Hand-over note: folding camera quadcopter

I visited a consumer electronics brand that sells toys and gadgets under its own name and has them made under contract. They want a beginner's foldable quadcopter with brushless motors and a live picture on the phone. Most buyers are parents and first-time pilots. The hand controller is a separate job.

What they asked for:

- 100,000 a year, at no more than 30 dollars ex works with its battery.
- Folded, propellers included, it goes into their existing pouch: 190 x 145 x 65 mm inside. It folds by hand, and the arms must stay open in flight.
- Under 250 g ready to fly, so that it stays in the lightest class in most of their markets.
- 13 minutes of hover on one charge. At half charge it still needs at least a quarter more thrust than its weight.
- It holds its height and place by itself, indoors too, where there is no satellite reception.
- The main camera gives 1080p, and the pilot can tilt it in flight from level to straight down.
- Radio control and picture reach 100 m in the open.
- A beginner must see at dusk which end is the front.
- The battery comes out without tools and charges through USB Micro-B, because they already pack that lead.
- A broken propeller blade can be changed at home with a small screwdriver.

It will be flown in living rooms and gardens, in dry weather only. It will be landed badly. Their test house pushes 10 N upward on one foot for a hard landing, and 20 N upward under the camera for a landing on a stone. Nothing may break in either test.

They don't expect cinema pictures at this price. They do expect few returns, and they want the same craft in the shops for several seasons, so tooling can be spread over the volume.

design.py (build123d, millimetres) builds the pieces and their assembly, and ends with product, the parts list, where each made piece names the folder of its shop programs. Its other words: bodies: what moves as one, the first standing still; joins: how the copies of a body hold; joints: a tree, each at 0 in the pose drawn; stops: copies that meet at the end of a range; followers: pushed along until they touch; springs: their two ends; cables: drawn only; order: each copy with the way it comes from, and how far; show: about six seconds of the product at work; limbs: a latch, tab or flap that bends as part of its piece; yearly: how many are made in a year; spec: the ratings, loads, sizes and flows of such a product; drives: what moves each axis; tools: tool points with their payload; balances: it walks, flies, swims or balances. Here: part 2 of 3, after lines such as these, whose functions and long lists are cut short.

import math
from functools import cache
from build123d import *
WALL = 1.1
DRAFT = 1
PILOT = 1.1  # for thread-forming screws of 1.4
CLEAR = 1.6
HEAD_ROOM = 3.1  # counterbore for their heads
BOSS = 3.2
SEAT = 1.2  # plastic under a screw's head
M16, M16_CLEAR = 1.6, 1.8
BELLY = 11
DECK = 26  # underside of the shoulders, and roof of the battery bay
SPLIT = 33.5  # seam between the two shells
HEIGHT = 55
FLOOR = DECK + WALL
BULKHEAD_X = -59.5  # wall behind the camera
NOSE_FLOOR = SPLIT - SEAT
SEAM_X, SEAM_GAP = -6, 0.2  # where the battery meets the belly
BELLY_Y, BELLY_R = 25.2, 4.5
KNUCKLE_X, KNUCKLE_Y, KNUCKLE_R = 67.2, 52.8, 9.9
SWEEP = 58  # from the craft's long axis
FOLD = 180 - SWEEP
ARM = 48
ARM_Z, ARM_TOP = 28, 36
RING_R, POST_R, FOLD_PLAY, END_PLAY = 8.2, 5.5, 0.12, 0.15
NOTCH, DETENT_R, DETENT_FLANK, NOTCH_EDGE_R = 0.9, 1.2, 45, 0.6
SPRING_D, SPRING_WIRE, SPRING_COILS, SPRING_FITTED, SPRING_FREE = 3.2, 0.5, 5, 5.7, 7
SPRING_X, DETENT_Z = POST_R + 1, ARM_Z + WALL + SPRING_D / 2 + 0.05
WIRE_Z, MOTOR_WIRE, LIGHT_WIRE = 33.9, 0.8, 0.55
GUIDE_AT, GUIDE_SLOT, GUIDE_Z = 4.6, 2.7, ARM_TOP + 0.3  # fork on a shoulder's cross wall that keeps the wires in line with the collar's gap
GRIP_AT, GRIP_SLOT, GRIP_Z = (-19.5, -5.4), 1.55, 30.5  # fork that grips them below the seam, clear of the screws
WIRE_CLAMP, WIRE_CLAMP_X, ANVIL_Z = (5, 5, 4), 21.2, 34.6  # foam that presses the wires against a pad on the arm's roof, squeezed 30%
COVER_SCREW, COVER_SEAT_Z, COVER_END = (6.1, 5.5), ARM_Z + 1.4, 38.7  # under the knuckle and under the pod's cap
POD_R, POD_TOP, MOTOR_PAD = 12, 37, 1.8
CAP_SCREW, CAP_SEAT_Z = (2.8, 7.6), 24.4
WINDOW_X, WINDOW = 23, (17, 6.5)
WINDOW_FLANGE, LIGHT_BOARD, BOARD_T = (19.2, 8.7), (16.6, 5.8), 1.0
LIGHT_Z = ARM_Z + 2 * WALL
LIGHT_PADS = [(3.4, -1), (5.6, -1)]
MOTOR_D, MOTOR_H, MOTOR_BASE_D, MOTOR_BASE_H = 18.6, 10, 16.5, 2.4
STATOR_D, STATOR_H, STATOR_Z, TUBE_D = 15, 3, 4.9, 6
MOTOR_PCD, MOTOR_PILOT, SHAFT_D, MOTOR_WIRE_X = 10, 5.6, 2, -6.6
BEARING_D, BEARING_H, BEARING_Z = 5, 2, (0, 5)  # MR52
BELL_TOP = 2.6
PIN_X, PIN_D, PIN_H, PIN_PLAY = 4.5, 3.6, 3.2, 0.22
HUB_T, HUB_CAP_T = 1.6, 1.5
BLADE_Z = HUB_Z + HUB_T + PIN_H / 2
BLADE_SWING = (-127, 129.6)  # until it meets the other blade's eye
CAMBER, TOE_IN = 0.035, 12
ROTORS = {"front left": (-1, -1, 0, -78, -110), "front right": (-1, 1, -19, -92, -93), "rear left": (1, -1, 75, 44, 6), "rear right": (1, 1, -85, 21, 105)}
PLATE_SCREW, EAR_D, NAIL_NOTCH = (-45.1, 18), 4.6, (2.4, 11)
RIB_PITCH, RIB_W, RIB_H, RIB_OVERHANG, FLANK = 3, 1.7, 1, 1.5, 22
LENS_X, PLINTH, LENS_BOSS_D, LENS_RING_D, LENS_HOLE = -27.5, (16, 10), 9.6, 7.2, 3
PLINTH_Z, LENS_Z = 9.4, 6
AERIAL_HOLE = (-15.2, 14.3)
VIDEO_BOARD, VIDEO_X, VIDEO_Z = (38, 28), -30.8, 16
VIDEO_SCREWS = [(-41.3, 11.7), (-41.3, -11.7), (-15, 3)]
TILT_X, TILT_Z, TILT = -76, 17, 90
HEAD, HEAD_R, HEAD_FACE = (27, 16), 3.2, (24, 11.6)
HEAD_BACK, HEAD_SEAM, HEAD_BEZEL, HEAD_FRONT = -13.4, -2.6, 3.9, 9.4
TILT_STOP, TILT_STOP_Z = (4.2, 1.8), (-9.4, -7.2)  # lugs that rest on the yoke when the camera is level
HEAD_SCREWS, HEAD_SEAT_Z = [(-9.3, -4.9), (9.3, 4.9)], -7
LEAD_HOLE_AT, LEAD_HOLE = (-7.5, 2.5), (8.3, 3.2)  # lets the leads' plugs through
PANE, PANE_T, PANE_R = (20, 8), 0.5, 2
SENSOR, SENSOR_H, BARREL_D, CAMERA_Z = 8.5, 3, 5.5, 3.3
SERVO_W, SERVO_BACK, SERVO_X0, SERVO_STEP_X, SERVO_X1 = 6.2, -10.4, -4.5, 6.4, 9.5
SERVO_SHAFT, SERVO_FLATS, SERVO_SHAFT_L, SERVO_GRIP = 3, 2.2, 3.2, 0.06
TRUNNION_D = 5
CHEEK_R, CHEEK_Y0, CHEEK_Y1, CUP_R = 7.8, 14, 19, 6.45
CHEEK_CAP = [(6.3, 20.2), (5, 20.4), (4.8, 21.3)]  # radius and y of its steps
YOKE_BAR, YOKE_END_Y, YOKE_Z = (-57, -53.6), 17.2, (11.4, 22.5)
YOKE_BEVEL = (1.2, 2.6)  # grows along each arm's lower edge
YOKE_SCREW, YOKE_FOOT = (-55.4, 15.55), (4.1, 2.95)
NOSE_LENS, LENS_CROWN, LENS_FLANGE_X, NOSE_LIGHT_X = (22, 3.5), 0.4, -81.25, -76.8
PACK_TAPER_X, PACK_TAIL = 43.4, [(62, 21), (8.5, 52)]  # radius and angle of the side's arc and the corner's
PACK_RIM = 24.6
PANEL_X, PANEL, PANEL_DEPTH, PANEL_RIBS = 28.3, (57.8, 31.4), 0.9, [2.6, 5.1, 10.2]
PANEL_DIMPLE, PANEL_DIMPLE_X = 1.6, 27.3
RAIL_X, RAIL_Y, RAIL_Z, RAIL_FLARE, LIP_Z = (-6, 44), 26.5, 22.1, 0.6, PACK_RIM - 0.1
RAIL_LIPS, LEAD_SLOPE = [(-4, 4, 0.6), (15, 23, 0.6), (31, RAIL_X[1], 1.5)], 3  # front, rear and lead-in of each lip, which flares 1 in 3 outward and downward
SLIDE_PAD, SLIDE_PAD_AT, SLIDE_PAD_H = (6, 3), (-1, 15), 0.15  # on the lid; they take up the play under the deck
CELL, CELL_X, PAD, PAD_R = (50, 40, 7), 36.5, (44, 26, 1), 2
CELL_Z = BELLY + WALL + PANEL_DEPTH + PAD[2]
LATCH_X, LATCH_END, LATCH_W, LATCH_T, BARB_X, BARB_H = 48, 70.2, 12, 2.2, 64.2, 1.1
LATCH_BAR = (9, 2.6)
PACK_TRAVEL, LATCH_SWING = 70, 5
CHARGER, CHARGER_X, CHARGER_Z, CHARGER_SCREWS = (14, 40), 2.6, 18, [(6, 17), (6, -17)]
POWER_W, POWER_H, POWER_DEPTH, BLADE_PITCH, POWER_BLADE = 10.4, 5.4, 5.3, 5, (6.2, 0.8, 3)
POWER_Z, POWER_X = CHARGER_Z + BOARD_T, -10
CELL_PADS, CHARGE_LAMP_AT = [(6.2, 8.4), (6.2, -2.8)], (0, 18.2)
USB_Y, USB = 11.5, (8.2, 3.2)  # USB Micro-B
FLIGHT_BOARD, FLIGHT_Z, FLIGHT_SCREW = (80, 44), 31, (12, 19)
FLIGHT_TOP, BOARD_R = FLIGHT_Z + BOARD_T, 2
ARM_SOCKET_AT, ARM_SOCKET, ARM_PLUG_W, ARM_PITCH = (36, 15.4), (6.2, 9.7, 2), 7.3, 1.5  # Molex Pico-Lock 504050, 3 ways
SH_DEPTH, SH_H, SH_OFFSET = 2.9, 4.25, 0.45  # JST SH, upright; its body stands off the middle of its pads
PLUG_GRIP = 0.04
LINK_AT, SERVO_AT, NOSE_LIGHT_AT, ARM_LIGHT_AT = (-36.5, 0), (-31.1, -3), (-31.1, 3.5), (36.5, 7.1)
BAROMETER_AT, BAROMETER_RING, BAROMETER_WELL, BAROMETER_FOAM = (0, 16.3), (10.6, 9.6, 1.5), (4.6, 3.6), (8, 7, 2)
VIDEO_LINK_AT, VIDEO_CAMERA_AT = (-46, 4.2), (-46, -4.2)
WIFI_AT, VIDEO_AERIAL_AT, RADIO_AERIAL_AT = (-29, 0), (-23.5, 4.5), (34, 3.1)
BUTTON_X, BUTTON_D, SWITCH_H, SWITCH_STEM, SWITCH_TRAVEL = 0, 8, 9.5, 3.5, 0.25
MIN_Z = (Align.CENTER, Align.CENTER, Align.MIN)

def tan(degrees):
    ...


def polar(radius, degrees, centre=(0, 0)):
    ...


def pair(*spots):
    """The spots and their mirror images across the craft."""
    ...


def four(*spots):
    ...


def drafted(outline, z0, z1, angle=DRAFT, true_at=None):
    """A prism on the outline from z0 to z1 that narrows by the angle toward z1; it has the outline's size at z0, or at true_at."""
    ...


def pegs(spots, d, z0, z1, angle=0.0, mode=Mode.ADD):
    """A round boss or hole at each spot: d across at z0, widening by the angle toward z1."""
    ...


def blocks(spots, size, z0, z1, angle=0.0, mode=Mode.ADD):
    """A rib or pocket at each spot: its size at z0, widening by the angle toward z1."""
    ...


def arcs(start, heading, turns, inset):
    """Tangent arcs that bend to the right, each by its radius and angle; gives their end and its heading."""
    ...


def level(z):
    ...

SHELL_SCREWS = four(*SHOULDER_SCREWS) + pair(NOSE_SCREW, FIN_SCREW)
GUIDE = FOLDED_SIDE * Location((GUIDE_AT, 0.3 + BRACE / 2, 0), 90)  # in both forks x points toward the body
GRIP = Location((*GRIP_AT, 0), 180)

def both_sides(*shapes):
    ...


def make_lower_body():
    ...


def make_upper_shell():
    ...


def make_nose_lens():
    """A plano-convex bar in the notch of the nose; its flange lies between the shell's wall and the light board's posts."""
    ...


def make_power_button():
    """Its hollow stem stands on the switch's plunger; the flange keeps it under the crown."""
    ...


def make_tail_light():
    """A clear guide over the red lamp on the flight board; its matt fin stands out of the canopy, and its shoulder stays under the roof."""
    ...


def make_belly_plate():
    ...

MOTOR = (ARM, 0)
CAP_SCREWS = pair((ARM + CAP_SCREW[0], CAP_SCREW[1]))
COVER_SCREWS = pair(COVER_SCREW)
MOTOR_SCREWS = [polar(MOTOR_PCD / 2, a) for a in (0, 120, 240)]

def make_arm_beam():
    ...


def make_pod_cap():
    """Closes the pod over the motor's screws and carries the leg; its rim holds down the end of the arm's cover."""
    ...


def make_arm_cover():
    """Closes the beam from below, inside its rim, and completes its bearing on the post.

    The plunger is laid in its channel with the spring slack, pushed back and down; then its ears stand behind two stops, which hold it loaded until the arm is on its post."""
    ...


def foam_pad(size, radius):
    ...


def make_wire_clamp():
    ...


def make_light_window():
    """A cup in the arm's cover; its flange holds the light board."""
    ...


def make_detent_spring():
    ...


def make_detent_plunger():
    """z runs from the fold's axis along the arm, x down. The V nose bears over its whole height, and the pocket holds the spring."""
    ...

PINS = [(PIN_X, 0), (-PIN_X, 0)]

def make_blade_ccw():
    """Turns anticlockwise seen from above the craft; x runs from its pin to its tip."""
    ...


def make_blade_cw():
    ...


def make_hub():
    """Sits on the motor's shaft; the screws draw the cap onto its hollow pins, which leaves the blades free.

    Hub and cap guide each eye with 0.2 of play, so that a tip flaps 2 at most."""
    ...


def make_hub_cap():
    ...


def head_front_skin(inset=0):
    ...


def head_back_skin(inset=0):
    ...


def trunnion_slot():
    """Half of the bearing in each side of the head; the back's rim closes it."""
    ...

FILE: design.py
def make_camera_front():
    with BuildPart() as room:
        add(head_front_skin(WALL))
        pegs(HEAD_SCREWS, BOSS, HEAD_SEAM, HEAD_FRONT, 0.6, Mode.SUBTRACT)
        blocks([(x + math.copysign(1.8, x), y + math.copysign(1.3, y)) for x, y in HEAD_SCREWS], (3.6, 2.6), HEAD_SEAM, HEAD_FRONT, 0.6, Mode.SUBTRACT)
        pegs([(0, 0)], BARREL_D + 2.1, CAMERA_Z + SENSOR_H, HEAD_FRONT, mode=Mode.SUBTRACT)
        # four ribs set the module's square body level
        blocks(four((SENSOR / 2 - 0.9, SENSOR / 2 + 2.04)), (WALL, 4), CAMERA_Z + 0.5, HEAD_FRONT, 0.5, Mode.SUBTRACT)
    with BuildPart() as front:
        add(head_front_skin())
        add(room.part, mode=Mode.SUBTRACT)
        add(trunnion_slot(), mode=Mode.SUBTRACT)
        pegs([(0, 0)], BARREL_D + 0.15, CAMERA_Z, HEAD_FRONT, mode=Mode.SUBTRACT)
        with BuildSketch(level(HEAD_FRONT)):
            RectangleRounded(PANE[0] + 0.2, PANE[1] + 0.2, PANE_R + 0.1)
        extrude(amount=-PANE_T, mode=Mode.SUBTRACT)
        pegs(HEAD_SCREWS, PILOT, HEAD_SEAM, HEAD_SEAT_Z + 9, mode=Mode.SUBTRACT)
    return front.part


def make_camera_back():
    ribs = [(SERVO_X0 + 2, 0), (SERVO_STEP_X - 2.5, 0)]
    with BuildPart() as cradle:
        blocks(ribs, (WALL, HEAD[1]), HEAD_SEAM, HEAD_BACK, 0.5)
        blocks([(SERVO_X0 - 0.7, -1.2)], (WALL, 2.6), SERVO_BACK + 3, HEAD_BACK, 0.5)
        blocks([(SERVO_X0 + 7.5, 0)], (15, SERVO_W + 0.2), SERVO_BACK, HEAD_SEAM, 0.5, Mode.SUBTRACT)
    with BuildPart() as room:
        add(head_back_skin(WALL))
        add(cradle.part, mode=Mode.SUBTRACT)
        pegs(HEAD_SCREWS, HEAD_ROOM + 2, HEAD_SEAM, HEAD_BACK, 0.6, Mode.SUBTRACT)
        blocks([(x + math.copysign(1.8, x), y + math.copysign(1.3, y)) for x, y in HEAD_SCREWS], (3.6, 2.6), HEAD_SEAM, HEAD_BACK, 0.6, Mode.SUBTRACT)
    with BuildPart() as back:
        add(head_back_skin())
        blocks([(side * (CHEEK_Y0 + 1.2 - TILT_STOP[0] / 2), TILT_Z - YOKE_Z[1] - TILT_STOP[1] / 2) for side in (1, -1)], TILT_STOP, *TILT_STOP_Z)
        add(room.part, mode=Mode.SUBTRACT)
        blocks(pair(*[(x, HEAD[1] / 2 - WALL - 1.1) for x, _ in ribs]), (WALL, 2), HEAD_SEAM, HEAD_SEAM + 1.2)  # tongues that centre the front
        pegs(HEAD_SCREWS, HEAD_ROOM, HEAD_SEAT_Z, HEAD_BACK, 0.6, Mode.SUBTRACT)
        pegs(HEAD_SCREWS, CLEAR, HEAD_SEAT_Z, HEAD_SEAM, mode=Mode.SUBTRACT)
        blocks([LEAD_HOLE_AT], LEAD_HOLE, HEAD_BACK, HEAD_BACK + 2, mode=Mode.SUBTRACT)
    return back.part


def make_camera_window():
    with BuildPart() as pane:
        with BuildSketch():
            RectangleRounded(*PANE, PANE_R)
        extrude(amount=PANE_T)
    return pane.part


CHEEKS = [Location(Plane((TILT_X, 0, TILT_Z), x_dir=(1, 0, 0), z_dir=(0, side, 0))) for side in (1, -1)]
CUP_FLOOR = CHEEK_Y0 + WALL + 0.2


def make_camera_yoke():
    front, back = YOKE_BAR
    with BuildSketch() as frame:
        Polygon((back, -YOKE_END_Y), (back, YOKE_END_Y), (front - 1, YOKE_END_Y), (TILT_X + CHEEK_R, CHEEK_Y1 - 0.4), (TILT_X + 4, CHEEK_Y1 - 0.4), (TILT_X + 4, 0.4 - CHEEK_Y1),
                (TILT_X + CHEEK_R, 0.4 - CHEEK_Y1), (front - 1, -YOKE_END_Y), align=None)
    with BuildSketch() as gap:
        with Locations((front - 20, 0)):
            RectangleRounded(40, 2 * CHEEK_Y0, 1.5)
    with BuildPart() as bevel:
        for x, y, share in ((TILT_X + CHEEK_R - 1, CHEEK_Y1 - 0.3, 0.05), (back, YOKE_END_Y - 0.6, 1)):
            with BuildSketch(Plane.YZ.offset(x)):
                with Locations((y - share * YOKE_BEVEL[0], YOKE_Z[0])):
                    Polygon((0, 0), (2 * YOKE_BEVEL[0], 0), (2 * YOKE_BEVEL[0], 2 * YOKE_BEVEL[1]), align=None)
        loft(ruled=True)
    with BuildPart() as yoke:
        add([drafted(frame.sketch, TILT_Z, z) for z in YOKE_Z])
        add(both_sides(bevel.part), mode=Mode.SUBTRACT)
        with Locations(*CHEEKS):
            pegs([(0, 0)], 2 * CHEEK_R, CHEEK_Y0 - 0.5, CHEEK_Y1)
        chamfer([e for e in yoke.edges().filter_by(GeomType.CIRCLE) if abs(e.center().Y) > CHEEK_Y1 - 0.1], 0.3)
        add([drafted(gap.sketch, TILT_Z, TILT_Z + side * 10, -DRAFT) for side in (1, -1)], mode=Mode.SUBTRACT)
        blocks(pair((back - 0.2 - YOKE_FOOT[0] / 2, YOKE_SCREW[1])), YOKE_FOOT, DECK, YOKE_Z[1], DRAFT)
        blocks(pair((BULKHEAD_X - 2.4, 15.7)), (4.2, 2.4), NOSE_FLOOR, YOKE_Z[1], DRAFT)  # props under the nose take a knock from below
        pegs(pair(YOKE_SCREW), PILOT, DECK, DECK - 5, mode=Mode.SUBTRACT)
        blocks(pair((TILT_X + CHEEK_R + 2.1, CHEEK_Y0 + 2.05)), (2.4, 1.4), YOKE_Z[1], YOKE_Z[0] + 3, -0.5, Mode.SUBTRACT)  # cored out from above
        blocks([((front + back) / 2, 0)], (1.3, 2 * CHEEK_Y0 - 1), YOKE_Z[1], YOKE_Z[0] + 3, -0.5, Mode.SUBTRACT)
        with Locations(*CHEEKS):
            pegs([(0, 0)], 2 * CUP_R, CHEEK_Y1, CUP_FLOOR, -DRAFT, Mode.SUBTRACT)
            blocks([(CUP_R - 0.5, 0)], (1.8, 2), CUP_FLOOR, CUP_FLOOR + 1.5)  # key for the cap
            pegs([(0, 0)], TRUNNION_D + 0.2, CHEEK_Y0 - 1, CUP_FLOOR, mode=Mode.SUBTRACT)
    return yoke.part


def make_cheek_cap():
    """Closes a cheek and carries a trunnion into the head; on the right the servo's shaft is pressed into its socket, tight on both flats."""
    skirt, tip, inside = CUP_R - 0.1, SERVO_X1 + 0.2, CHEEK_Y1 + 0.2
    lean = (CHEEK_Y1 - CUP_FLOOR) * tan(DRAFT)
    with BuildPart() as cap:
        with BuildSketch(Plane.XZ):
            Polygon((0, tip), (TRUNNION_D / 2 - 0.3, tip), (TRUNNION_D / 2 - 0.03, tip + 0.3), (TRUNNION_D / 2 + 0.06, inside), (skirt - 1.2, inside), (skirt - 1.1, CUP_FLOOR),
                    (skirt - lean, CUP_FLOOR), (skirt, CHEEK_Y1), *CHEEK_CAP, (0, CHEEK_CAP[-1][1]), align=None)
        revolve(axis=Axis.Z)
        blocks([(CUP_R - 0.5, 0)], (2, 2.2), CUP_FLOOR, CUP_FLOOR + 1.6, mode=Mode.SUBTRACT)
        with BuildSketch(level(tip)):
            Circle(SERVO_SHAFT / 2 + 0.05)
            Rectangle(SERVO_FLATS - SERVO_GRIP, SERVO_SHAFT + 1, mode=Mode.INTERSECT)
        extrude(amount=SERVO_SHAFT_L - 0.2, mode=Mode.SUBTRACT)
        pegs([(0, 0)], SERVO_FLATS - 0.3, tip, inside, -0.5, Mode.SUBTRACT)
    return cap.part


# ---------------------------------------------------------------- battery
PACK_FRONT = SEAM_X + SEAM_GAP / 2
LID_TOP = PACK_RIM + WALL


def pack_plan(inset=0):
    """Straight sides that sweep round to the tail in three arcs."""
    half, front = BELLY_Y - inset, PACK_FRONT + inset
    with BuildSketch() as plan:
        with BuildLine():
            Polyline((front, 0), (front, half), (PACK_TAPER_X, half))
            corner, heading = arcs((PACK_TAPER_X, half), 0, PACK_TAIL, inset)
            tip, _ = arcs(corner, heading, [(corner[1] / math.cos(math.radians(heading)), 90 + heading)], 0)
            Line(tip, (front, 0))
        make_face()
        mirror(about=Plane.XZ)
    return plan.sketch


@cache
def pack_skin(inset=0):
    with BuildPart() as skin:
        add(drafted(pack_plan(inset), PACK_RIM, BELLY + inset))
        fillet([e for e in skin.edges().group_by(Axis.Z)[0] if e.center().X > 0], BELLY_R - inset)
    return skin.part


def pack_notches():
    """Openings in the case's front for the power socket and the USB socket."""
    return [drafted(Face.make_rect(5, width).moved(Location((PACK_FRONT, y))), POWER_Z - 0.1, PACK_RIM + 0.5, -DRAFT) for y, width in ((0, POWER_W + 0.2), (USB_Y, USB[0]))]


def make_battery_case():
    with BuildSketch() as panel:
        with Locations((PANEL_X, 0)):
            RectangleRounded(*PANEL, 1.6)
    with BuildPart() as room:
        add(pack_skin(WALL))
        blocks([(PANEL_X, 0)], (PANEL[0] + 2, PANEL[1] + 2), BELLY, BELLY + WALL + PANEL_DEPTH, mode=Mode.SUBTRACT)
        pegs(CHARGER_SCREWS, BOSS + 0.2, CHARGER_Z, BELLY, DRAFT, Mode.SUBTRACT)
        blocks(pair((PACK_FRONT + 1.5, 6.5)), (3, 1), CHARGER_Z, BELLY, 0.5, Mode.SUBTRACT)  # bear the board under its sockets
        latch_stop = LID_TOP - LATCH_T - (LATCH_END - LATCH_X) * math.sin(math.radians(LATCH_SWING))
        blocks(pair((LATCH_END - 0.5, 3)), (9, WALL), latch_stop, BELLY, 0.5, Mode.SUBTRACT)  # end the latch's travel, and keep it off the cell
    with BuildPart() as case:
        add(pack_skin())
        add(room.part, mode=Mode.SUBTRACT)
        add(drafted(panel.sketch, BELLY, BELLY + PANEL_DEPTH, FLANK), mode=Mode.SUBTRACT)
        blocks(pair(*[(PANEL_X, y) for y in PANEL_RIBS]), (PANEL[0] + 1, 1.6), BELLY + PANEL_DEPTH, BELLY, -FLANK)
        pegs([(PANEL_X + side * PANEL_DIMPLE_X, 0) for side in (1, -1)], PANEL_DIMPLE, BELLY + PANEL_DEPTH, BELLY + PANEL_DEPTH + 0.15, mode=Mode.SUBTRACT)
        add(pack_notches(), mode=Mode.SUBTRACT)
        pegs(CHARGER_SCREWS, PILOT, CHARGER_Z, CHARGER_Z - 3.8, mode=Mode.SUBTRACT)
    return case.part


def make_battery_lid():
    """Its side tongues run in the body's rails; a thumb on the tab bends the latch down out of the deck, with about 4.5 N.

    At its stop the latch stays 1.3 above the cell, nearly twice what the cell swells in its life."""
    with BuildPart() as lid:
        add(drafted(pack_plan(), PACK_RIM, LID_TOP, 0))
        with BuildSketch(level(PACK_RIM)):  # tongues, with a lead-in
            edge = RAIL_Y - 0.15
            side = [(PACK_FRONT, BELLY_Y), (PACK_FRONT + LEAD_SLOPE * (edge - BELLY_Y), edge), (RAIL_X[1] - 1, edge), (RAIL_X[1], edge - 1)]
            Polygon(*[(x, -y) for x, y in side], *side[::-1], align=None)
        extrude(amount=WALL)
        blocks(pair(SLIDE_PAD_AT), SLIDE_PAD, LID_TOP, LID_TOP + SLIDE_PAD_H, -70)
        with BuildSketch(level(PACK_RIM)):  # spigot that locates it for welding
            add(pack_plan(WALL + 0.1))
            add(pack_plan(2 * WALL), mode=Mode.SUBTRACT)
            Rectangle(4 * abs(PACK_FRONT), 2 * (USB_Y + USB[0]), mode=Mode.SUBTRACT)
            with Locations((LATCH_END, 0)):
                Rectangle(10, LATCH_W + 5, mode=Mode.SUBTRACT)
        extrude(amount=-1.2)
        blocks([(PACK_FRONT + 0.6, USB_Y)], (1, USB[0] - 0.2), PACK_RIM, POWER_Z + USB[1])  # shuts the notch over the USB socket
        with BuildSketch(level(PACK_RIM)):
            with Locations(((LATCH_X + LATCH_END) / 2, 0)):
                with Locations((0.5, 0)):
                    Rectangle(LATCH_END - LATCH_X + 1, LATCH_W + 2)
                Rectangle(LATCH_END - LATCH_X, LATCH_W, mode=Mode.SUBTRACT)
            with Locations(CHARGE_LAMP_AT):
                Circle(0.9)  # over the charging lamp
        extrude(amount=WALL, mode=Mode.SUBTRACT)
        blocks([((LATCH_X + LATCH_END) / 2, 0)], (LATCH_END - LATCH_X, LATCH_W), PACK_RIM, LID_TOP - LATCH_T)
        blocks([(LATCH_X - LATCH_BAR[0] / 2, 0)], (LATCH_BAR[0], 2 * (BELLY_Y - 2 * WALL + 0.3)), PACK_RIM, LID_TOP - LATCH_BAR[1])  # the bar that it springs from
        with BuildSketch(Plane.XZ):
            Polygon((BARB_X - 3, LID_TOP), (BARB_X, LID_TOP), (BARB_X, DECK + BARB_H), (BARB_X - 0.8, DECK + BARB_H), align=None)
        extrude(amount=LATCH_W / 2 - 1.2, both=True)
        blocks([(LATCH_END - 1.2, 0)], (2.4, LATCH_W), LID_TOP, LID_TOP + 2.8)  # thumb tab
    return lid.part


def make_cell_pad():
    return foam_pad(PAD, PAD_R)


def make_barometer_ring():
    """Sticks on both faces, and stands round the sensor, 0.55 higher than its lid, so that no glue comes near its port."""
    with BuildPart() as ring:
        add(foam_pad(BAROMETER_RING, PAD_R / 2))
        add(foam_pad((*BAROMETER_WELL, BAROMETER_RING[2]), PAD_R / 4), mode=Mode.SUBTRACT)
    return ring.part


def make_barometer_foam():
    """Plain foam on the ring; its open cells let the air through, and keep the rotors' wash and the light off the sensor."""
    return foam_pad(BAROMETER_FOAM, PAD_R / 2)


# ---------------------------------------------------------------- bare boards
def bare_board(size, holes, radius=BOARD_R):
    with BuildPart() as board:
        with BuildSketch():
            RectangleRounded(*size, radius)
        extrude(amount=BOARD_T)
        pegs(holes, CLEAR, 0, BOARD_T, mode=Mode.SUBTRACT)
    return board.part


def make_flight_board():
    return bare_board(FLIGHT_BOARD, four(FLIGHT_SCREW))


def make_video_board():
    return bare_board(VIDEO_BOARD, [(x - VIDEO_X, y) for x, y in VIDEO_SCREWS])


def make_charging_board():
    return bare_board(CHARGER, [(x - CHARGER_X, y) for x, y in CHARGER_SCREWS], BOARD_R / 2)


def make_light_board():
    with BuildPart() as board:
        with BuildSketch():
            SlotOverall(*LIGHT_BOARD)
        extrude(amount=BOARD_T)
    return board.part


make_blue_light_board = make_red_light_board = make_nose_light_board = make_light_board  # one outline, three sets of lamps


# ---------------------------------------------------------------- bought parts
CENTRE = [(0, 0)]


def make_motor_base():
    with BuildPart() as base:
        pegs(CENTRE, MOTOR_BASE_D, 0, MOTOR_BASE_H)
        pegs([polar(MOTOR_BASE_D / 2, a) for a in (60, 300)], 5, 0, MOTOR_BASE_H, mode=Mode.SUBTRACT)
        blocks([(MOTOR_WIRE_X - 0.5, 0)], (3.6, 3.6), 0, MOTOR_BASE_H, mode=Mode.SUBTRACT)  # way out for the leads
        pegs(CENTRE, MOTOR_PILOT, 0, -0.8)
        pegs(CENTRE, TUBE_D, 0, BEARING_Z[1] + BEARING_H)
        pegs(CENTRE, BEARING_D - 1, -1, MOTOR_H, mode=Mode.SUBTRACT)
        pegs(CENTRE, BEARING_D, -1, BEARING_Z[0] + BEARING_H, mode=Mode.SUBTRACT)
        pegs(CENTRE, BEARING_D, BEARING_Z[1], MOTOR_H, mode=Mode.SUBTRACT)
        pegs(MOTOR_SCREWS, M16, 0, MOTOR_BASE_H, mode=Mode.SUBTRACT)
    return base.part


def make_motor_stator():
    with BuildPart() as stator:
        with Locations((0, 0, STATOR_Z)):
            Cylinder(STATOR_D / 2, STATOR_H)
            Cylinder(STATOR_D / 2 - 0.8, STATOR_H + 1.4)  # the coils stand out above and below
            with PolarLocations(STATOR_D * 0.42, 9):
                Box(STATOR_D * 0.3, 0.7, MOTOR_H, mode=Mode.SUBTRACT)
            Cylinder(TUBE_D / 2, MOTOR_H, mode=Mode.SUBTRACT)
    return stator.part


def make_motor_bell():
    skirt = MOTOR_BASE_H + 0.4
    with BuildPart() as bell:
        pegs(CENTRE, MOTOR_D, skirt, MOTOR_H)
        chamfer(bell.edges().group_by(Axis.Z)[-1], 0.6)
        pegs(CENTRE, MOTOR_D - 1.2, skirt, MOTOR_H - BELL_TOP, mode=Mode.SUBTRACT)
        with Locations((0, 0, STATOR_Z)):
            with PolarLocations(STATOR_D / 2 + 0.75, 12):
                Box(1.1, 3.2, STATOR_H + 0.6)  # magnets
        pegs([polar(STATOR_D / 2 - 1.6, a + b) for a in (0, 180) for b in (50, 90, 130)], 2.8, MOTOR_H, MOTOR_H - BELL_TOP, mode=Mode.SUBTRACT)
        pegs(PINS, M16, MOTOR_H, MOTOR_H - BELL_TOP, mode=Mode.SUBTRACT)
        pegs(CENTRE, SHAFT_D, -1, MOTOR_H + HUB_T)
        pegs(CENTRE, SHAFT_D + 1.6, -0.05, -0.45)  # retaining clip
    return bell.part


def make_motor_bearing():
    with BuildPart() as bearing:
        pegs(CENTRE, BEARING_D, 0, BEARING_H)
        pegs(CENTRE, SHAFT_D + 0.04, 0, BEARING_H, mode=Mode.SUBTRACT)
    return bearing.part


def make_servo_case():
    """In the head's frame; its shaft lies along x."""
    with BuildPart() as case:
        blocks([((SERVO_X0 + SERVO_STEP_X) / 2, 0)], (SERVO_STEP_X - SERVO_X0, SERVO_W), SERVO_BACK, SERVO_W / 2)
        with BuildSketch(Plane.YZ.offset(SERVO_STEP_X)):
            Circle(SERVO_W / 2 - 0.05)
        extrude(amount=SERVO_X1 - SERVO_STEP_X)
        with BuildSketch(Plane.YZ.offset(SERVO_X1)):
            Circle(SERVO_SHAFT / 2 + 0.03)
        extrude(amount=-3, mode=Mode.SUBTRACT)
    return case.part


def make_servo_shaft():
    """In a cheek cap's frame."""
    with BuildPart() as shaft:
        pegs(CENTRE, SERVO_SHAFT, SERVO_X1 - 3, SERVO_X1 + SERVO_SHAFT_L)
        blocks([(side * (SERVO_FLATS + 1) / 2, 0) for side in (1, -1)], (1, SERVO_SHAFT), SERVO_X1 + 0.1, SERVO_X1 + SERVO_SHAFT_L, mode=Mode.SUBTRACT)
        chamfer(shaft.edges().group_by(Axis.Z)[-1], 0.25)
    return shaft.part


def camera_module(length):
    with BuildPart() as module:
        blocks(CENTRE, (SENSOR, SENSOR), 0, SENSOR_H)
        pegs(CENTRE, BARREL_D, SENSOR_H, length)
        with Locations((0, 0, length)):
            Cone(0.9, 1.7, 1, align=(Align.CENTER, Align.CENTER, Align.MAX), mode=Mode.SUBTRACT)
    return module.part


def make_nose_camera():
    return camera_module(HEAD_FRONT - PANE_T - CAMERA_Z - 0.2)


def make_bottom_camera():
    return camera_module(VIDEO_Z - LENS_Z - 1.8)


def make_cell():
    with BuildPart() as cell:
        Box(*CELL, align=MIN_Z)
        fillet(cell.edges().filter_by(Axis.X), 2)
    return cell.part


def make_power_plug():
    """Hangs from the flight board in its pocket; its two blades point into the battery bay."""
    length, thick, high = POWER_BLADE
    with BuildPart() as plug:
        blocks([(POWER_X, 0)], (POWER_DEPTH, POWER_W), POWER_Z, FLIGHT_Z)
        chamfer(plug.edges().group_by(Axis.Z)[0], 0.5)
        blocks(pair((POWER_X + (POWER_DEPTH + length) / 2, BLADE_PITCH / 2)), (length, thick), POWER_Z + (POWER_H - high) / 2, POWER_Z + (POWER_H + high) / 2)
        chamfer(plug.edges().group_by(Axis.X)[-1], 0.25)
    return plug.part


def make_power_socket():
    length, thick, high = POWER_BLADE
    with BuildPart() as socket:
        blocks([(PACK_FRONT + 4, 0)], (8, POWER_W), POWER_Z, POWER_Z + POWER_H)
        blocks(pair((PACK_FRONT, BLADE_PITCH / 2)), (2 * length, thick), POWER_Z + (POWER_H - high) / 2 - 0.3, POWER_Z + (POWER_H + high) / 2 + 0.3, mode=Mode.SUBTRACT)
        chamfer([edge for mouth in socket.faces().sort_by(Axis.X)[0].inner_wires() for edge in mouth.edges()], 0.4)
    return socket.part


def make_switch_body():
    with BuildPart() as switch:
        blocks(CENTRE, (6, 6), 0, 3.5)
        blocks(four((3.7, 2.25)), (1.6, 0.7), 0, 0.3)
        pegs(CENTRE, SWITCH_STEM + 0.2, 3.5, 2.2, mode=Mode.SUBTRACT)
    return switch.part


def make_switch_plunger():
    with BuildPart() as plunger:
        pegs(CENTRE, SWITCH_STEM, 2.7, SWITCH_H)
    return plunger.part


def make_arm_plug(less=0):
    """Goes in along -x."""
    depth, _, high = ARM_SOCKET
    with BuildPart() as plug:
        blocks([(1.75, 0)], (depth + 0.5, ARM_PLUG_W - 1.6 - less), 0.3, high - 0.3)
        blocks([(depth / 2 + 1, 0)], (2, ARM_PLUG_W), 0.1, high)
        blocks([(1, ARM_PLUG_W / 2 - 0.65)], (4, 0.5), 0.7, high - 0.7)  # key
    return plug.part


def make_arm_socket():
    with BuildPart() as socket:
        Box(*ARM_SOCKET, align=MIN_Z)
        add(make_arm_plug(PLUG_GRIP), mode=Mode.SUBTRACT)
    return socket.part


def signal_plug(ways, less=0):
    with BuildPart() as plug:
        blocks(CENTRE, (SH_DEPTH - 1, ways + 1 - less), 1.2, SH_H)
        blocks(CENTRE, (SH_DEPTH - 0.1, ways + 3), SH_H, SH_H + 2)
        blocks([(SH_DEPTH / 2 - 0.5, 0)], (0.5, 1), 1.2, SH_H)  # key
    return plug.part


def signal_socket(ways):
    with BuildPart() as socket:
        blocks(CENTRE, (SH_DEPTH, ways + 2), 0, SH_H)
        add(signal_plug(ways, PLUG_GRIP), mode=Mode.SUBTRACT)
    return socket.part


def make_light_plug():
    return signal_plug(2)


def make_light_socket():
    return signal_socket(2)


def make_servo_plug():
    return signal_plug(3)


def make_servo_socket():
    return signal_socket(3)


def make_signal_plug():
    return signal_plug(4)


def make_signal_socket():
    return signal_socket(4)


def make_camera_plug():
    return signal_plug(5)


def make_camera_socket():
    return signal_socket(5)


def pan_screw(d, length, head, high, point=0.0):
    with BuildPart() as screw:
        with BuildSketch(Plane.XZ):
            Polygon((0, -length), (0.15 if point else d / 2 - 0.2, -length), (d / 2, (point or 0.2) - length), (d / 2, 0), (head / 2, 0), (head / 2, high / 2), (head / 3, high), (0, high), align=None)
        revolve(axis=Axis.Z)
        for size in ((0.55 * head, 0.35), (0.35, 0.55 * head)):
            blocks(CENTRE, size, high, 0.4 * high, mode=Mode.SUBTRACT)
    return screw.part


def make_short_screw():
    return pan_screw(1.4, 4, 2.7, 1.16, 1.1)


def make_shell_screw():
    return pan_screw(1.4, 5, 2.7, 1.16, 1.1)


def make_long_screw():
    return pan_screw(1.4, 8, 2.7, 1.16, 1.1)


def make_motor_screw():
    return pan_screw(M16, 4, 3.2, 1.3)


def make_blade_screw():
    return pan_screw(M16, 8, 3.2, 1.3)


# ---------------------------------------------------------------- places
POSE = Location((0, 0, HEIGHT), (180, 0, 0))
HEAD_PLACE = POSE * Location(Plane((TILT_X, 0, TILT_Z), x_dir=(0, 1, 0), z_dir=(-1, 0, 0)))
OVER = Location((0, 0, 0), (180, 0, 0))
ALONG_X = Location((0, 0, 0), (0, 90, 0))
HEADINGS = [math.degrees(math.atan2(sy * tan(SWEEP), sx)) for sx, sy, *_ in ROTORS.values()]
ARMS = [POSE * Location((sx * KNUCKLE_X, sy * KNUCKLE_Y, 0), heading) for (sx, sy, *_), heading in zip(ROTORS.values(), HEADINGS)]
MOTORS = [arm * Location((*MOTOR, POD_TOP)) for arm in ARMS]

BELLS = [motor * Location((0, 0, 0), hub - heading) for motor, heading, (_, _, hub, *_) in zip(MOTORS, HEADINGS, ROTORS.values())]
BLADES = [[bell * Location((*pin, BLADE_Z - POD_TOP), way - hub) for pin, way in zip(PINS, ways)] for bell, (_, _, hub, *ways) in zip(BELLS, ROTORS.values())]
ARM_SOCKETS = [POSE * Location((sx * ARM_SOCKET_AT[0], sy * ARM_SOCKET_AT[1], FLIGHT_TOP), 90 - 90 * sx) for sx, sy, *_ in ROTORS.values()]
*SIGNAL_SOCKETS, CAMERA_SOCKET, SERVO_SOCKET = [POSE * Pos(x - SH_OFFSET, y, z) for (x, y), z in (
    (LINK_AT, FLIGHT_TOP), (VIDEO_LINK_AT, VIDEO_Z + BOARD_T), (VIDEO_CAMERA_AT, VIDEO_Z + BOARD_T), (SERVO_AT, FLIGHT_TOP))]
LIGHT_SOCKETS = [POSE * Pos(x - SH_OFFSET, y, FLIGHT_TOP) for x, y in (NOSE_LIGHT_AT, *[(sx * ARM_LIGHT_AT[0], sy * ARM_LIGHT_AT[1]) for sx, sy, *_ in ROTORS.values()])]
LIGHT_BOARDS = [arm * Pos(WINDOW_X, 0, LIGHT_Z + BOARD_T) * OVER for arm in ARMS]
NOSE_LIGHT = POSE * Location(Plane((NOSE_LIGHT_X, 0, SPLIT + LIGHT_BOARD[1] / 2), x_dir=(0, 1, 0), z_dir=(-1, 0, 0)))

if __name__ == "__main__":
    beam, cover, window, light_board = make_arm_beam(), make_arm_cover(), make_light_window(), make_light_board()
    pod_cap, wire_clamp = make_pod_cap(), make_wire_clamp()
    spring, plunger, hub, hub_cap, blade_ccw, blade_cw = make_detent_spring(), make_detent_plunger(), make_hub(), make_hub_cap(), make_blade_ccw(), make_blade_cw()
    base, stator, bell, bearing, cheek_cap = make_motor_base(), make_motor_stator(), make_motor_bell(), make_motor_bearing(), make_cheek_cap()
    arm_socket, arm_plug, socket, plug = make_arm_socket(), make_arm_plug(), make_signal_socket(), make_signal_plug()
    light_socket, light_plug = make_light_socket(), make_light_plug()
    short_screw, shell_screw, long_screw, motor_screw, blade_screw = make_short_screw(), make_shell_screw(), make_long_screw(), make_motor_screw(), make_blade_screw()
    assembly = Compound(children=[
        POSE * make_lower_body(),  # Lower body-1
        POSE * make_upper_shell(),  # Upper shell-1
        *[POSE * Pos(x, y, SPLIT - SEAT) * OVER * shell_screw for x, y in SHELL_SCREWS],  # Shell screw
        POSE * make_nose_lens(),  # Nose lens-1
        NOSE_LIGHT * light_board,  # Nose light board-1
        POSE * Pos(BUTTON_X, 0, 0) * make_power_button(),  # Power button-1
        POSE * make_tail_light(),  # Tail light-1
        POSE * Pos(0, 0, FLIGHT_Z) * make_flight_board(),  # Flight board-1
        *[POSE * Pos(x, y, FLIGHT_TOP) * short_screw for x, y in four(FLIGHT_SCREW)],  # Flight board screw
        POSE * Pos(BUTTON_X, 0, FLIGHT_TOP) * make_switch_body(),  # Switch body-1
        POSE * Pos(BUTTON_X, 0, FLIGHT_TOP) * make_switch_plunger(),  # Switch plunger-1
        POSE * make_power_plug(),  # Power plug-1
        *[place * arm_socket for place in ARM_SOCKETS],  # Arm socket
        *[place * arm_plug for place in ARM_SOCKETS],  # Arm plug
        *[place * socket for place in SIGNAL_SOCKETS],  # Signal socket
        *[place * plug for place in SIGNAL_SOCKETS],  # Signal plug
        CAMERA_SOCKET * make_camera_socket(),  # Camera socket-1
        CAMERA_SOCKET * make_camera_plug(),  # Camera plug-1
        SERVO_SOCKET * make_servo_socket(),  # Servo socket-1
        SERVO_SOCKET * make_servo_plug(),  # Servo plug-1
        *[place * light_socket for place in LIGHT_SOCKETS],  # Light socket
        *[place * light_plug for place in LIGHT_SOCKETS],  # Light plug
        POSE * Pos(*BAROMETER_AT, FLIGHT_TOP) * make_barometer_ring(),  # Barometer ring-1
        POSE * Pos(*BAROMETER_AT, FLIGHT_TOP + BAROMETER_RING[2]) * make_barometer_foam(),  # Barometer foam-1
        POSE * make_belly_plate(),  # Belly plate-1
        *[POSE * Pos(x, y, BELLY) * OVER * shell_screw for x, y in pair(PLATE_SCREW)],  # Plate screw
        POSE * Pos(VIDEO_X, 0, VIDEO_Z) * make_video_board(),  # Video board-1
        *[POSE * Pos(x, y, VIDEO_Z + BOARD_T) * short_screw for x, y in VIDEO_SCREWS],  # Video board screw
        POSE * Pos(LENS_X, 0, VIDEO_Z) * OVER * make_bottom_camera(),  # Bottom camera-1
        POSE * make_camera_yoke(),  # Camera yoke-1
        *[POSE * Pos(x, y, FLOOR) * shell_screw for x, y in pair(YOKE_SCREW)],  # Yoke screw
        *[POSE * cheek * cheek_cap for cheek in CHEEKS],  # Cheek cap
        POSE * CHEEKS[0] * make_servo_shaft(),  # Servo shaft-1
        HEAD_PLACE * make_servo_case(),  # Servo case-1
        HEAD_PLACE * make_camera_front(),  # Camera front-1
        HEAD_PLACE * make_camera_back(),  # Camera back-1
        *[HEAD_PLACE * Pos(x, y, HEAD_SEAT_Z) * OVER * long_screw for x, y in HEAD_SCREWS],  # Head screw
        HEAD_PLACE * Pos(0, 0, CAMERA_Z) * make_nose_camera(),  # Nose camera-1
        HEAD_PLACE * Pos(0, 0, HEAD_FRONT - PANE_T) * make_camera_window(),  # Camera window-1
        POSE * make_battery_case(),  # Battery case-1
        POSE * make_battery_lid(),  # Battery lid-1
        POSE * Pos(CELL_X - 3, 0, CELL_Z - PAD[2]) * make_cell_pad(),  # Cell pad-1
        POSE * Pos(CELL_X, 0, CELL_Z) * make_cell(),  # Cell-1
        POSE * Pos(CHARGER_X, 0, CHARGER_Z) * make_charging_board(),  # Charging board-1
        *[POSE * Pos(x, y, POWER_Z) * short_screw for x, y in CHARGER_SCREWS],  # Charging board screw
        POSE * make_power_socket(),  # Power socket-1
        *[arm * beam for arm in ARMS],  # Arm beam
        *[arm * cover for arm in ARMS],  # Arm cover
        *[arm * Pos(x, y, COVER_SEAT_Z) * OVER * shell_screw for arm in ARMS for x, y in COVER_SCREWS],  # Cover screw
        *[arm * pod_cap for arm in ARMS],  # Pod cap
        *[arm * Pos(x, y, CAP_SEAT_Z) * OVER * long_screw for arm in ARMS for x, y in CAP_SCREWS],  # Pod screw
        *[arm * Pos(WINDOW_X, 0, 0) * window for arm in ARMS],  # Light window
        *[place * light_board for place in LIGHT_BOARDS[:2]],  # Blue light board
        *[place * light_board for place in LIGHT_BOARDS[2:]],  # Red light board
        *[arm * Pos(WIRE_CLAMP_X, 0, LIGHT_Z + BOARD_T) * wire_clamp for arm in ARMS],  # Wire clamp
        *[arm * Pos(0, 0, DETENT_Z) * ALONG_X * plunger for arm in ARMS],  # Detent plunger
        *[arm * Pos(SPRING_X, 0, DETENT_Z) * ALONG_X * spring for arm in ARMS],  # Detent spring
        *[motor * base for motor in MOTORS],  # Motor base
        *[motor * stator for motor in MOTORS],  # Motor stator
        *[motor * Pos(0, 0, z) * bearing for motor in MOTORS for z in BEARING_Z],  # Motor bearing
        *[place * bell for place in BELLS],  # Motor bell
        *[motor * Pos(x, y, -MOTOR_PAD) * OVER * motor_screw for motor in MOTORS for x, y in MOTOR_SCREWS],  # Motor screw
        *[place * Pos(0, 0, MOTOR_H) * hub for place in BELLS],  # Hub
        *[place * Pos(0, 0, MOTOR_H + HUB_T + PIN_H) * hub_cap for place in BELLS],  # Hub cap
        *[place * Pos(x, y, MOTOR_H + HUB_T + PIN_H + HUB_CAP_T) * blade_screw for place in BELLS for x, y in PINS],  # Blade screw
        *[place * blade_cw for place in BLADES[0] + BLADES[3]],  # Blade CW
        *[place * blade_ccw for place in BLADES[1] + BLADES[2]],  # Blade CCW
    ])


# ---------------------------------------------------------------- product
def at(x, y, z, place=POSE):
    return [round(v, 3) for v in (place * Pos(x, y, z)).position]


def way(x, y, z, place=POSE):
    return [round(a - b, 3) for a, b in zip(at(*Vector(x, y, z).normalized(), place), at(0, 0, 0, place))]


def copies(name, count, group=0):
    """The names of count copies; with a group, the next count for each group before it."""
    return [f"{name}-{group * count + k + 1}" for k in range(count)]


def put(names, side=None, travel=30):
    return {"put": [names] if isinstance(names, str) else names, **({"from": side, "travel": travel} if side else {})}


def cable(d, colour, *stations):
    """Stations: body, its frame, a point and the way that the cable runs there."""
    return {"d": d, "finish": f"{colour} pvc", "through": [[body, at(*point, place), way(*heading, place)] for body, place, point, heading in stations]}


def made(name, material, finish, **more):
    return {name: {"folder": name.lower().replace(" ", "_"), "material": material, "finish": finish, **more}}


def bought(name, unit, material, finish, grams, **more):
    return {name: {"bought": unit, "material": material, "finish": finish, "grams": grams, **more}}


def tapped(spots, z0, z1):
    return [{"male": False, "d": M16, "pitch": 0.35, "from": [x, y, z0], "to": [x, y, z1]} for x, y in spots]


UP, DOWN, AFT, AHEAD = (0, 0, 1), (0, 0, -1), (1, 0, 0), (-1, 0, 0)
ABOVE, BELOW = way(*UP), way(*DOWN)
PLUG_TOP = (0, 0, SH_H + 2)
BLACK = "#24252a plastic"
MOTOR_UNIT = "brushless outrunner motor 1503, 3400 KV, 3.7 V, 3.4 A"
SERVO_UNIT = "micro camera servo 2 g, 3.7 V 0.2 A, 250:1, 0.015 N m, with an overload clutch in its last gear that slips at 0.02 N m"
SWITCH_UNIT = "tactile switch 6 x 6 x 9.5, surface mount, 1.6 N"

pieces = {
    **made("Lower body", "ABS", BLACK), **made("Upper shell", "ABS", BLACK), **made("Belly plate", "ABS", BLACK), **made("Power button", "ABS", BLACK),
    **made("Nose lens", "PC", "white plastic"), **made("Tail light", "PC", "clear"), **made("Light window", "PC", "white plastic"), **made("Camera window", "PC", "clear"),
    **made("Camera yoke", "ABS", BLACK), **made("Cheek cap", "ABS", BLACK), **made("Camera front", "ABS", BLACK), **made("Camera back", "ABS", BLACK),
    **made("Battery case", "ABS", BLACK), **made("Battery lid", "ABS", BLACK), **made("Cell pad", "foam", "black foam"),
    **made("Arm beam", "ABS", BLACK), **made("Arm cover", "ABS", BLACK), **made("Pod cap", "ABS", BLACK),
    **made("Wire clamp", "foam", "black foam"), **made("Barometer ring", "foam", "black foam"), **made("Barometer foam", "foam", "black foam"),
    **made("Detent plunger", "acetal (POM)", "white plastic"), **made("Detent spring", "spring steel", "steel"),
    **made("Hub", "PA6", BLACK), **made("Hub cap", "PA6", BLACK), **made("Blade CW", "PA6", BLACK), **made("Blade CCW", "PA6", BLACK),
    **made("Flight board", "FR4", "green"), **made("Charging board", "FR4", "green"), **made("Video board", "FR4", "black"),
    **made("Blue light board", "FR4", "white"), **made("Red light board", "FR4", "white"), **made("Nose light board", "FR4", "white"),
    **bought("Motor base", MOTOR_UNIT, "aluminium", "black anodised", 1.2, threads=tapped(MOTOR_SCREWS, 0, MOTOR_BASE_H)),
    **bought("Motor stator", MOTOR_UNIT, "copper on silicon steel", "copper", 3.1),
    **bought("Motor bearing", MOTOR_UNIT, "bearing steel", "steel", 0.15),
    **bought("Motor bell", MOTOR_UNIT, "aluminium, steel and magnets", "grey anodised", 3.4, threads=tapped(PINS, MOTOR_H, MOTOR_H - BELL_TOP)),
    **bought("Servo case", SERVO_UNIT, "ABS", "blue plastic", 1.9), **bought("Servo shaft", SERVO_UNIT, "acetal (POM)", "white plastic", 0.1),
    **bought("Nose camera", "camera module 1080p, 3.3 V 0.4 W", "PC", "black plastic", 0.6),
    **bought("Bottom camera", "camera module 720p with optical flow, 3.3 V 0.2 W", "PC", "black plastic", 0.6),
    **bought("Cell", "lithium polymer pouch cell 704050, 3.7 V, 1600 mAh, 15 C, with leads", "foil pouch, lithium polymer", "silver foil", 29),
    **bought("Power plug", "battery blade connector, male, 2 poles, 15 A", "PA6", "black plastic", 1.1),
    **bought("Power socket", "battery blade connector, female, 2 poles, 15 A", "PA6", "black plastic", 0.7),
    **bought("Switch body", SWITCH_UNIT, "PA6", "black plastic", 0.25), **bought("Switch plunger", SWITCH_UNIT, "acetal (POM)", "grey plastic", 0.08),
    **bought("Arm socket", "Molex Pico-Lock socket, 3 ways, 3 A", "PA6", "black plastic", 0.15), **bought("Arm plug", "Molex Pico-Lock plug, 3 ways, 3 A", "PA6", "white plastic", 0.1),
    **bought("Signal socket", "JST SH socket, 4 ways, 1 A", "PA6", "white plastic", 0.1), **bought("Signal plug", "JST SH plug, 4 ways, 1 A", "PA6", "white plastic", 0.08),
    # The nose camera's 3.3 V plug has a way more than the link's, so that it fits neither 5 V socket
    **bought("Camera socket", "JST SH socket, 5 ways, 1 A", "PA6", "white plastic", 0.12), **bought("Camera plug", "JST SH plug, 5 ways, 1 A", "PA6", "white plastic", 0.1),
    **bought("Servo socket", "JST SH socket, 3 ways, 1 A", "PA6", "white plastic", 0.08), **bought("Servo plug", "JST SH plug, 3 ways, 1 A", "PA6", "white plastic", 0.06),
    **bought("Light socket", "JST SH socket, 2 ways, 1 A", "PA6", "white plastic", 0.06), **bought("Light plug", "JST SH plug, 2 ways, 1 A", "PA6", "white plastic", 0.05),
    **{f"{name} screw": {"bought": "TAPPING 1.4x4"} for name in ("Flight board", "Video board", "Charging board")},
    **{f"{name} screw": {"bought": "TAPPING 1.4x5"} for name in ("Shell", "Plate", "Yoke", "Cover")},
    **{f"{name} screw": {"bought": "TAPPING 1.4x8"} for name in ("Pod", "Head")},
    "Motor screw": {"bought": "ISO7045 M1.6x4"},
    "Blade screw": {"bought": "ISO7045 M1.6x8"},
}

bodies = {
    "frame": ["Lower body-1"],
    "camera": ["Camera front-1", "Camera back-1", "Servo case-1", "Nose camera-1", "Camera window-1", *copies("Head screw", 2)],
    "battery": ["Battery case-1", "Battery lid-1", "Cell pad-1", "Cell-1", "Charging board-1", "Power socket-1", *copies("Charging board screw", 2)],
    "button": ["Power button-1", "Switch plunger-1"],
}
joints = [
    {"name": "camera tilt", "type": "hinge", "on": "frame", "moves": "camera", "at": at(TILT_X, 0, TILT_Z), "axis": way(0, -1, 0), "range": [0, TILT]},
    {"name": "battery slide", "type": "slide", "on": "frame", "moves": "battery", "at": at(sum(RAIL_X) / 2, 0, PACK_RIM), "axis": way(*AFT), "range": [0, PACK_TRAVEL],
     "comes_out": True, "after": {"latch": LATCH_SWING}, "holds_by": ["latch", "Lower body-1"]},
    {"name": "power button", "type": "slide", "on": "frame", "moves": "button", "at": at(BUTTON_X, 0, HEIGHT), "axis": BELOW, "range": [0, SWITCH_TRAVEL], "holds_by": ["Switch plunger-1", "Switch body-1"]},
]
drives = [{"joint": "camera tilt", "by": ["Servo shaft-1", "Servo case-1"], "rated": 0.008, "peak": 0.015, "speed": 60}]
stops = [{"joint": "battery slide", "at": 0, "between": ["Battery lid-1", "Lower body-1"]}, {"joint": "latch", "at": LATCH_SWING, "between": ["latch", "Battery case-1"]},
         {"joint": "camera tilt", "at": 0, "between": ["Camera back-1", "Camera yoke-1"]}]
followers, springs, cables, arm_steps, propeller_steps = [], [], [], [], []
spread, parked, folded, spins = {}, {}, {}, {}

# Supply: one cell, 3.0 to 4.2 V, 1600 mAh -> 20 AWG leads -> 20 A fuse and protection switch on the charging board -> blade connector, 15 A -> flight board.
#   The protection cuts the cell off at 2.4 V and on a short; long before that, the controller sees the cell's voltage and lands.
# VBAT, 14.9 A peak: four three-phase bridges, each held to 3.4 A (2.8 A rms a wire) by its own shunt and controller, through an arm plug and three 26 AWG wires to a motor
#   (sensorless, no brake); five light boards, 30 mA each, through a light plug and two 32 AWG wires each, and the tail lamp on the flight board, 30 mA, all behind a resettable fuse of 0.35 A; and the switched rail.
# Switched rail: the power button turns it on and the controller holds it. Off, the bridges are shut and the craft draws only its transistors' leakage. It feeds
#   3.0 V, 0.1 A, from the flight board's regulator: controller, bridge controllers, inertial sensor, barometer, radio;
#   behind a 2 A fuse, the servo, 0.2 A, and a step-up to 5 V, which takes 0.8 A at most and goes through the link cable to the video board.
# 3.3 V, 0.55 A, from the video board's step-down: Wi-Fi module and both cameras, the nose camera through the camera plug. The stop command comes by radio and shuts all four bridges.
# An arm's wires: colour, lane under its wire clamp, and place (across, height above the slot's floor) in the guide fork and in the gripping fork
ARM_WIRES = [("yellow", 1.8, (0.85, 0.45), (0.37, 1.25)), ("blue", 0.9, (0, 0.45), (0.37, 0.45)), ("white", 0, (-0.85, 0.45), (-0.37, 0.45)),
             ("red", -0.9, (-0.3, 1.2), (-0.4, 1.2)), ("black", -1.7, (-0.95, 1.2), (-0.4, 1.85))]
for k, (name, (sx, sy, hub_angle, *blade_ways)) in enumerate(ROTORS.items()):
    n, hand, arm, place = k + 1, sx * sy, f"{name} arm", ARMS[k]
    rotor, fold, detent = f"{name} rotor", f"{name} fold", f"{name} detent"
    light = f"{'Blue' if sx < 0 else 'Red'} light board-{k % 2 + 1}"
    blades = copies("Blade CW" if hand > 0 else "Blade CCW", 2, k // 2)
    motor = [f"Motor base-{n}", f"Motor stator-{n}", *copies("Motor bearing", 2, k)]
    bodies[arm] = [f"Arm beam-{n}", f"Arm cover-{n}", f"Pod cap-{n}", f"Light window-{n}", light, f"Wire clamp-{n}", f"Detent spring-{n}", *motor,
                   *copies("Motor screw", 3, k), *copies("Cover screw", 2, k), *copies("Pod screw", 2, k)]
    bodies[rotor] = [f"Motor bell-{n}", f"Hub-{n}", f"Hub cap-{n}", *copies("Blade screw", 2, k)]
    bodies[detent] = [f"Detent plunger-{n}"]
    # Stowed, both blades lie back along the arm, toed in toward the body.
    spins[rotor] = -hand * (HEADINGS[k] + 270 - hand * TOE_IN - hub_angle) % 360
    stowed = {rotor: spins[rotor]}
    joints.append({"name": rotor, "type": "hinge", "on": arm, "moves": rotor, "at": at(*MOTOR, POD_TOP, place), "axis": way(0, 0, -hand)})
    for j, (blade, blade_way) in enumerate(zip(blades, blade_ways)):
        hinge = f"{name} blade {j + 1}"
        bodies[hinge] = [blade]
        spread[hinge] = (hub_angle + 180 * j - blade_way + 180) % 360 - 180
        stowed[hinge] = spread[hinge] + 180 * j - 90
    for j in (0, 1):
        hinge, other = f"{name} blade {j + 1}", f"{name} blade {2 - j}"
        swing = sorted(spread[hinge] - hand * end for end in BLADE_SWING)
        joints.append({"name": hinge, "type": "hinge", "on": rotor, "moves": hinge, "at": at(0, 0, 0, BLADES[k][j]), "axis": ABOVE, "range": swing,
                       "after": {other: spread[other]}, "holds_by": "load"})
        stops += [{"joint": hinge, "at": end, "between": blades} for end in swing]
    parked.update(stowed)
    folded[fold] = FOLD
    joints.insert(0, {"name": fold, "type": "hinge", "on": "frame", "moves": arm, "at": at(0, 0, DETENT_Z, place), "axis": way(0, 0, hand), "range": [0, FOLD],
                      "after": stowed, "holds_by": [f"Detent plunger-{n}", "Lower body-1"]})
    joints.append({"name": detent, "type": "slide", "on": arm, "moves": detent, "at": at(SPRING_X, 0, DETENT_Z, place), "axis": way(*AFT, place), "range": [0, NOTCH + 0.05]})
    followers.append({"joint": detent, "between": [f"Detent plunger-{n}", "Lower body-1"], "toward": -1})
    springs.append({"copy": f"Detent spring-{n}", "from": [detent, at(SPRING_X, 0, DETENT_Z, place)], "to": [arm, at(SPRING_X + SPRING_FITTED, 0, DETENT_Z, place)]})
    stops += [{"joint": fold, "at": end, "between": [f"Arm beam-{n}", "Lower body-1"]} for end in (0, FOLD)]
    # 2.8 mN m an ampere. Hover takes 6.0 mN m at 6,850 rpm; the peak, at 8,400 rpm on a well-charged cell, lifts 1.5 times the weight; a half-used cell gives 1.28.
    drives.append({"joint": rotor, "by": [f"Motor stator-{n}", f"Motor bell-{n}"], "rated": 0.0064, "peak": 0.009, "speed": 50000})
    # Motor and light board each come with their own plug. The motor's goes through the slot in the pod, and both go up through the knuckle's bore before the cover is on.
    # The five wires pass the arm's wire clamp, rise on the fold's axis, and are pressed into two forks of the lower body, which lead them round the shoulder's screws.
    guide, grip = (place * Location((fork.position.X, hand * fork.position.Y, 0), hand * fork.orientation.Z) for fork in (GUIDE, GRIP))
    for j, (colour, lane, in_guide, in_grip) in enumerate(ARM_WIRES):
        d, beside = (MOTOR_WIRE, lane + 1.1) if j < 3 else (LIGHT_WIRE, lane - 0.3)
        roof = ANVIL_Z - d / 2
        if j < 3:
            x = ARM + MOTOR_WIRE_X
            start = [(arm, place, (x, lane - 0.9, POD_TOP + STATOR_Z - STATOR_H / 2 - 0.7), DOWN), (arm, place, (x, lane - 0.9, ARM_TOP + 0.4), DOWN), (arm, place, (x - 3.2, lane - 0.9, WIRE_Z), AHEAD)]
            end = [("frame", ARM_SOCKETS[k], (ARM_SOCKET[0] / 2 + 2, (1 - j) * ARM_PITCH, 1.1), AHEAD)]
        else:
            x, y = LIGHT_PADS[4 - j]
            start = [(arm, place, (WINDOW_X + x, y, LIGHT_Z + BOARD_T), UP)]
            end = [("frame", LIGHT_SOCKETS[n], (sx * 4, sy * 2 + 3.5 - j, PLUG_TOP[2] + 3), (-sx, -sy * 0.8, 0.2)), ("frame", LIGHT_SOCKETS[n], (0, 3.5 - j, PLUG_TOP[2]), DOWN)]
        clamped = [(arm, place, (WIRE_CLAMP_X + side * WIRE_CLAMP[0] / 2, lane, roof), AHEAD) for side in (1, -1)]
        forks = [("frame", fork, (0, -across, floor + height), AFT) for fork, floor, (across, height) in ((guide, GUIDE_Z, in_guide), (grip, GRIP_Z, in_grip))]
        cables.append(cable(d, colour, *start, *clamped, (arm, place, (10.5, beside, WIRE_Z), AHEAD), (arm, place, (POST_R - 0.6, beside, WIRE_Z), AHEAD),
                            ("frame", place, (-POST_R + 0.5, in_guide[0], GUIDE_Z + in_guide[1] + 0.1), AHEAD), *forks, *end))
    arm_steps += [{"group": arm, "steps": [
        put(f"Arm beam-{n}"), put([*motor, f"Motor bell-{n}"], ABOVE), put(copies("Motor screw", 3, k), BELOW),
        {"group": f"{name} cover", "steps": [
            put(f"Arm cover-{n}"), put(f"Light window-{n}", ABOVE), put(light, ABOVE), put(f"Wire clamp-{n}", ABOVE),
            {"group": detent, "steps": [put(f"Detent plunger-{n}"), put(f"Detent spring-{n}", way(*AFT, place))]}, put(f"@{detent}", ABOVE)]},
        put(f"@{name} cover", BELOW), put(copies("Cover screw", 2, k), BELOW), put(f"Pod cap-{n}", BELOW), put(copies("Pod screw", 2, k), BELOW)]}, put(f"@{arm}", ABOVE, 60)]
    propeller_steps += [put(f"Hub-{n}", ABOVE), *(put(blade, ABOVE) for blade in blades), put(f"Hub cap-{n}", ABOVE), put(copies("Blade screw", 2, k), ABOVE)]

cables += [
    cable(1, "brown", ("camera", HEAD_PLACE, (-SENSOR / 2, 2.5, CAMERA_Z + 1.5), AHEAD), ("camera", HEAD_PLACE, (-7.5, 3, 1), DOWN), ("camera", HEAD_PLACE, (-6.4, 3, HEAD_BACK + 1), DOWN),
          ("frame", POSE, (-64, -6.2, 36), (-0.3, 0, 1)), ("frame", POSE, (-57, -5.5, 43), AFT), ("frame", CAMERA_SOCKET, (0, 0, 16), DOWN), ("frame", CAMERA_SOCKET, PLUG_TOP, DOWN)),
    cable(1, "red", ("camera", HEAD_PLACE, (SERVO_X0, 1.9, -6), AHEAD), ("camera", HEAD_PLACE, (-7.7, 2, -9.5), DOWN), ("camera", HEAD_PLACE, (-7.7, 2, HEAD_BACK + 1), DOWN),
          ("frame", POSE, (-64, -7.8, 36), (-0.3, 0, 1)), ("frame", POSE, (-56, -7.5, 44.5), AFT), ("frame", POSE, (-38, -4.5, 44.5), AFT), ("frame", SERVO_SOCKET, PLUG_TOP, DOWN)),
    cable(1.4, "grey", ("frame", SIGNAL_SOCKETS[1], PLUG_TOP, UP), ("frame", SIGNAL_SOCKETS[1], (0, 0, 21), UP), ("frame", POSE, (-39.2, 3.8, 45), AFT), ("frame", SIGNAL_SOCKETS[0], PLUG_TOP, DOWN)),
    *[cable(LIGHT_WIRE, colour, ("frame", NOSE_LIGHT, (x, -y, 0), DOWN), ("frame", POSE, (-62, side * 0.5, 39), AFT), ("frame", POSE, (-38, side * 0.5 + 2, 48), (1, 0.3, 0)), ("frame", LIGHT_SOCKETS[0], (0, side * 0.5, PLUG_TOP[2]), DOWN))
      for (x, y), side, colour in zip(LIGHT_PADS, (-1, 1), ("black", "red"))],
    *[cable(1.6, colour, ("battery", POSE, (CELL_X - CELL[0] / 2, y, POWER_Z + 1), AHEAD), ("battery", POSE, (x, y, POWER_Z + 0.8), AHEAD)) for (x, y), colour in zip(CELL_PADS, ("red", "black"))],
    # Aerials, each with a free end: Wi-Fi out of the belly, radio inside the tail
    cable(0.9, "light grey", ("frame", POSE, (*VIDEO_AERIAL_AT, VIDEO_Z + 3.9), (1, 1, 0)), ("frame", POSE, (-17.3, 11.5, VIDEO_Z + 3.9), (0.6, 1, 0)),
          ("frame", POSE, (AERIAL_HOLE[0], 14.8, VIDEO_Z), DOWN), ("frame", POSE, (*AERIAL_HOLE, BELLY + 0.5), DOWN), ("frame", POSE, (-11, 15.4, 6.8), (1, 0.25, -0.25)),
          ("frame", POSE, (-5, 15.9, 5.8), (1, -0.05, -0.12)), ("frame", POSE, (1.2, 14.6, 5), (1, -0.3, -0.1))),
    cable(0.9, "black", ("frame", POSE, (*RADIO_AERIAL_AT, FLIGHT_TOP), UP), ("frame", POSE, (RADIO_AERIAL_AT[0] + 3.5, RADIO_AERIAL_AT[1], FLIGHT_TOP + 3.5), AFT), ("frame", POSE, (62, RADIO_AERIAL_AT[1], FLIGHT_TOP + 3.5), AFT)),
]
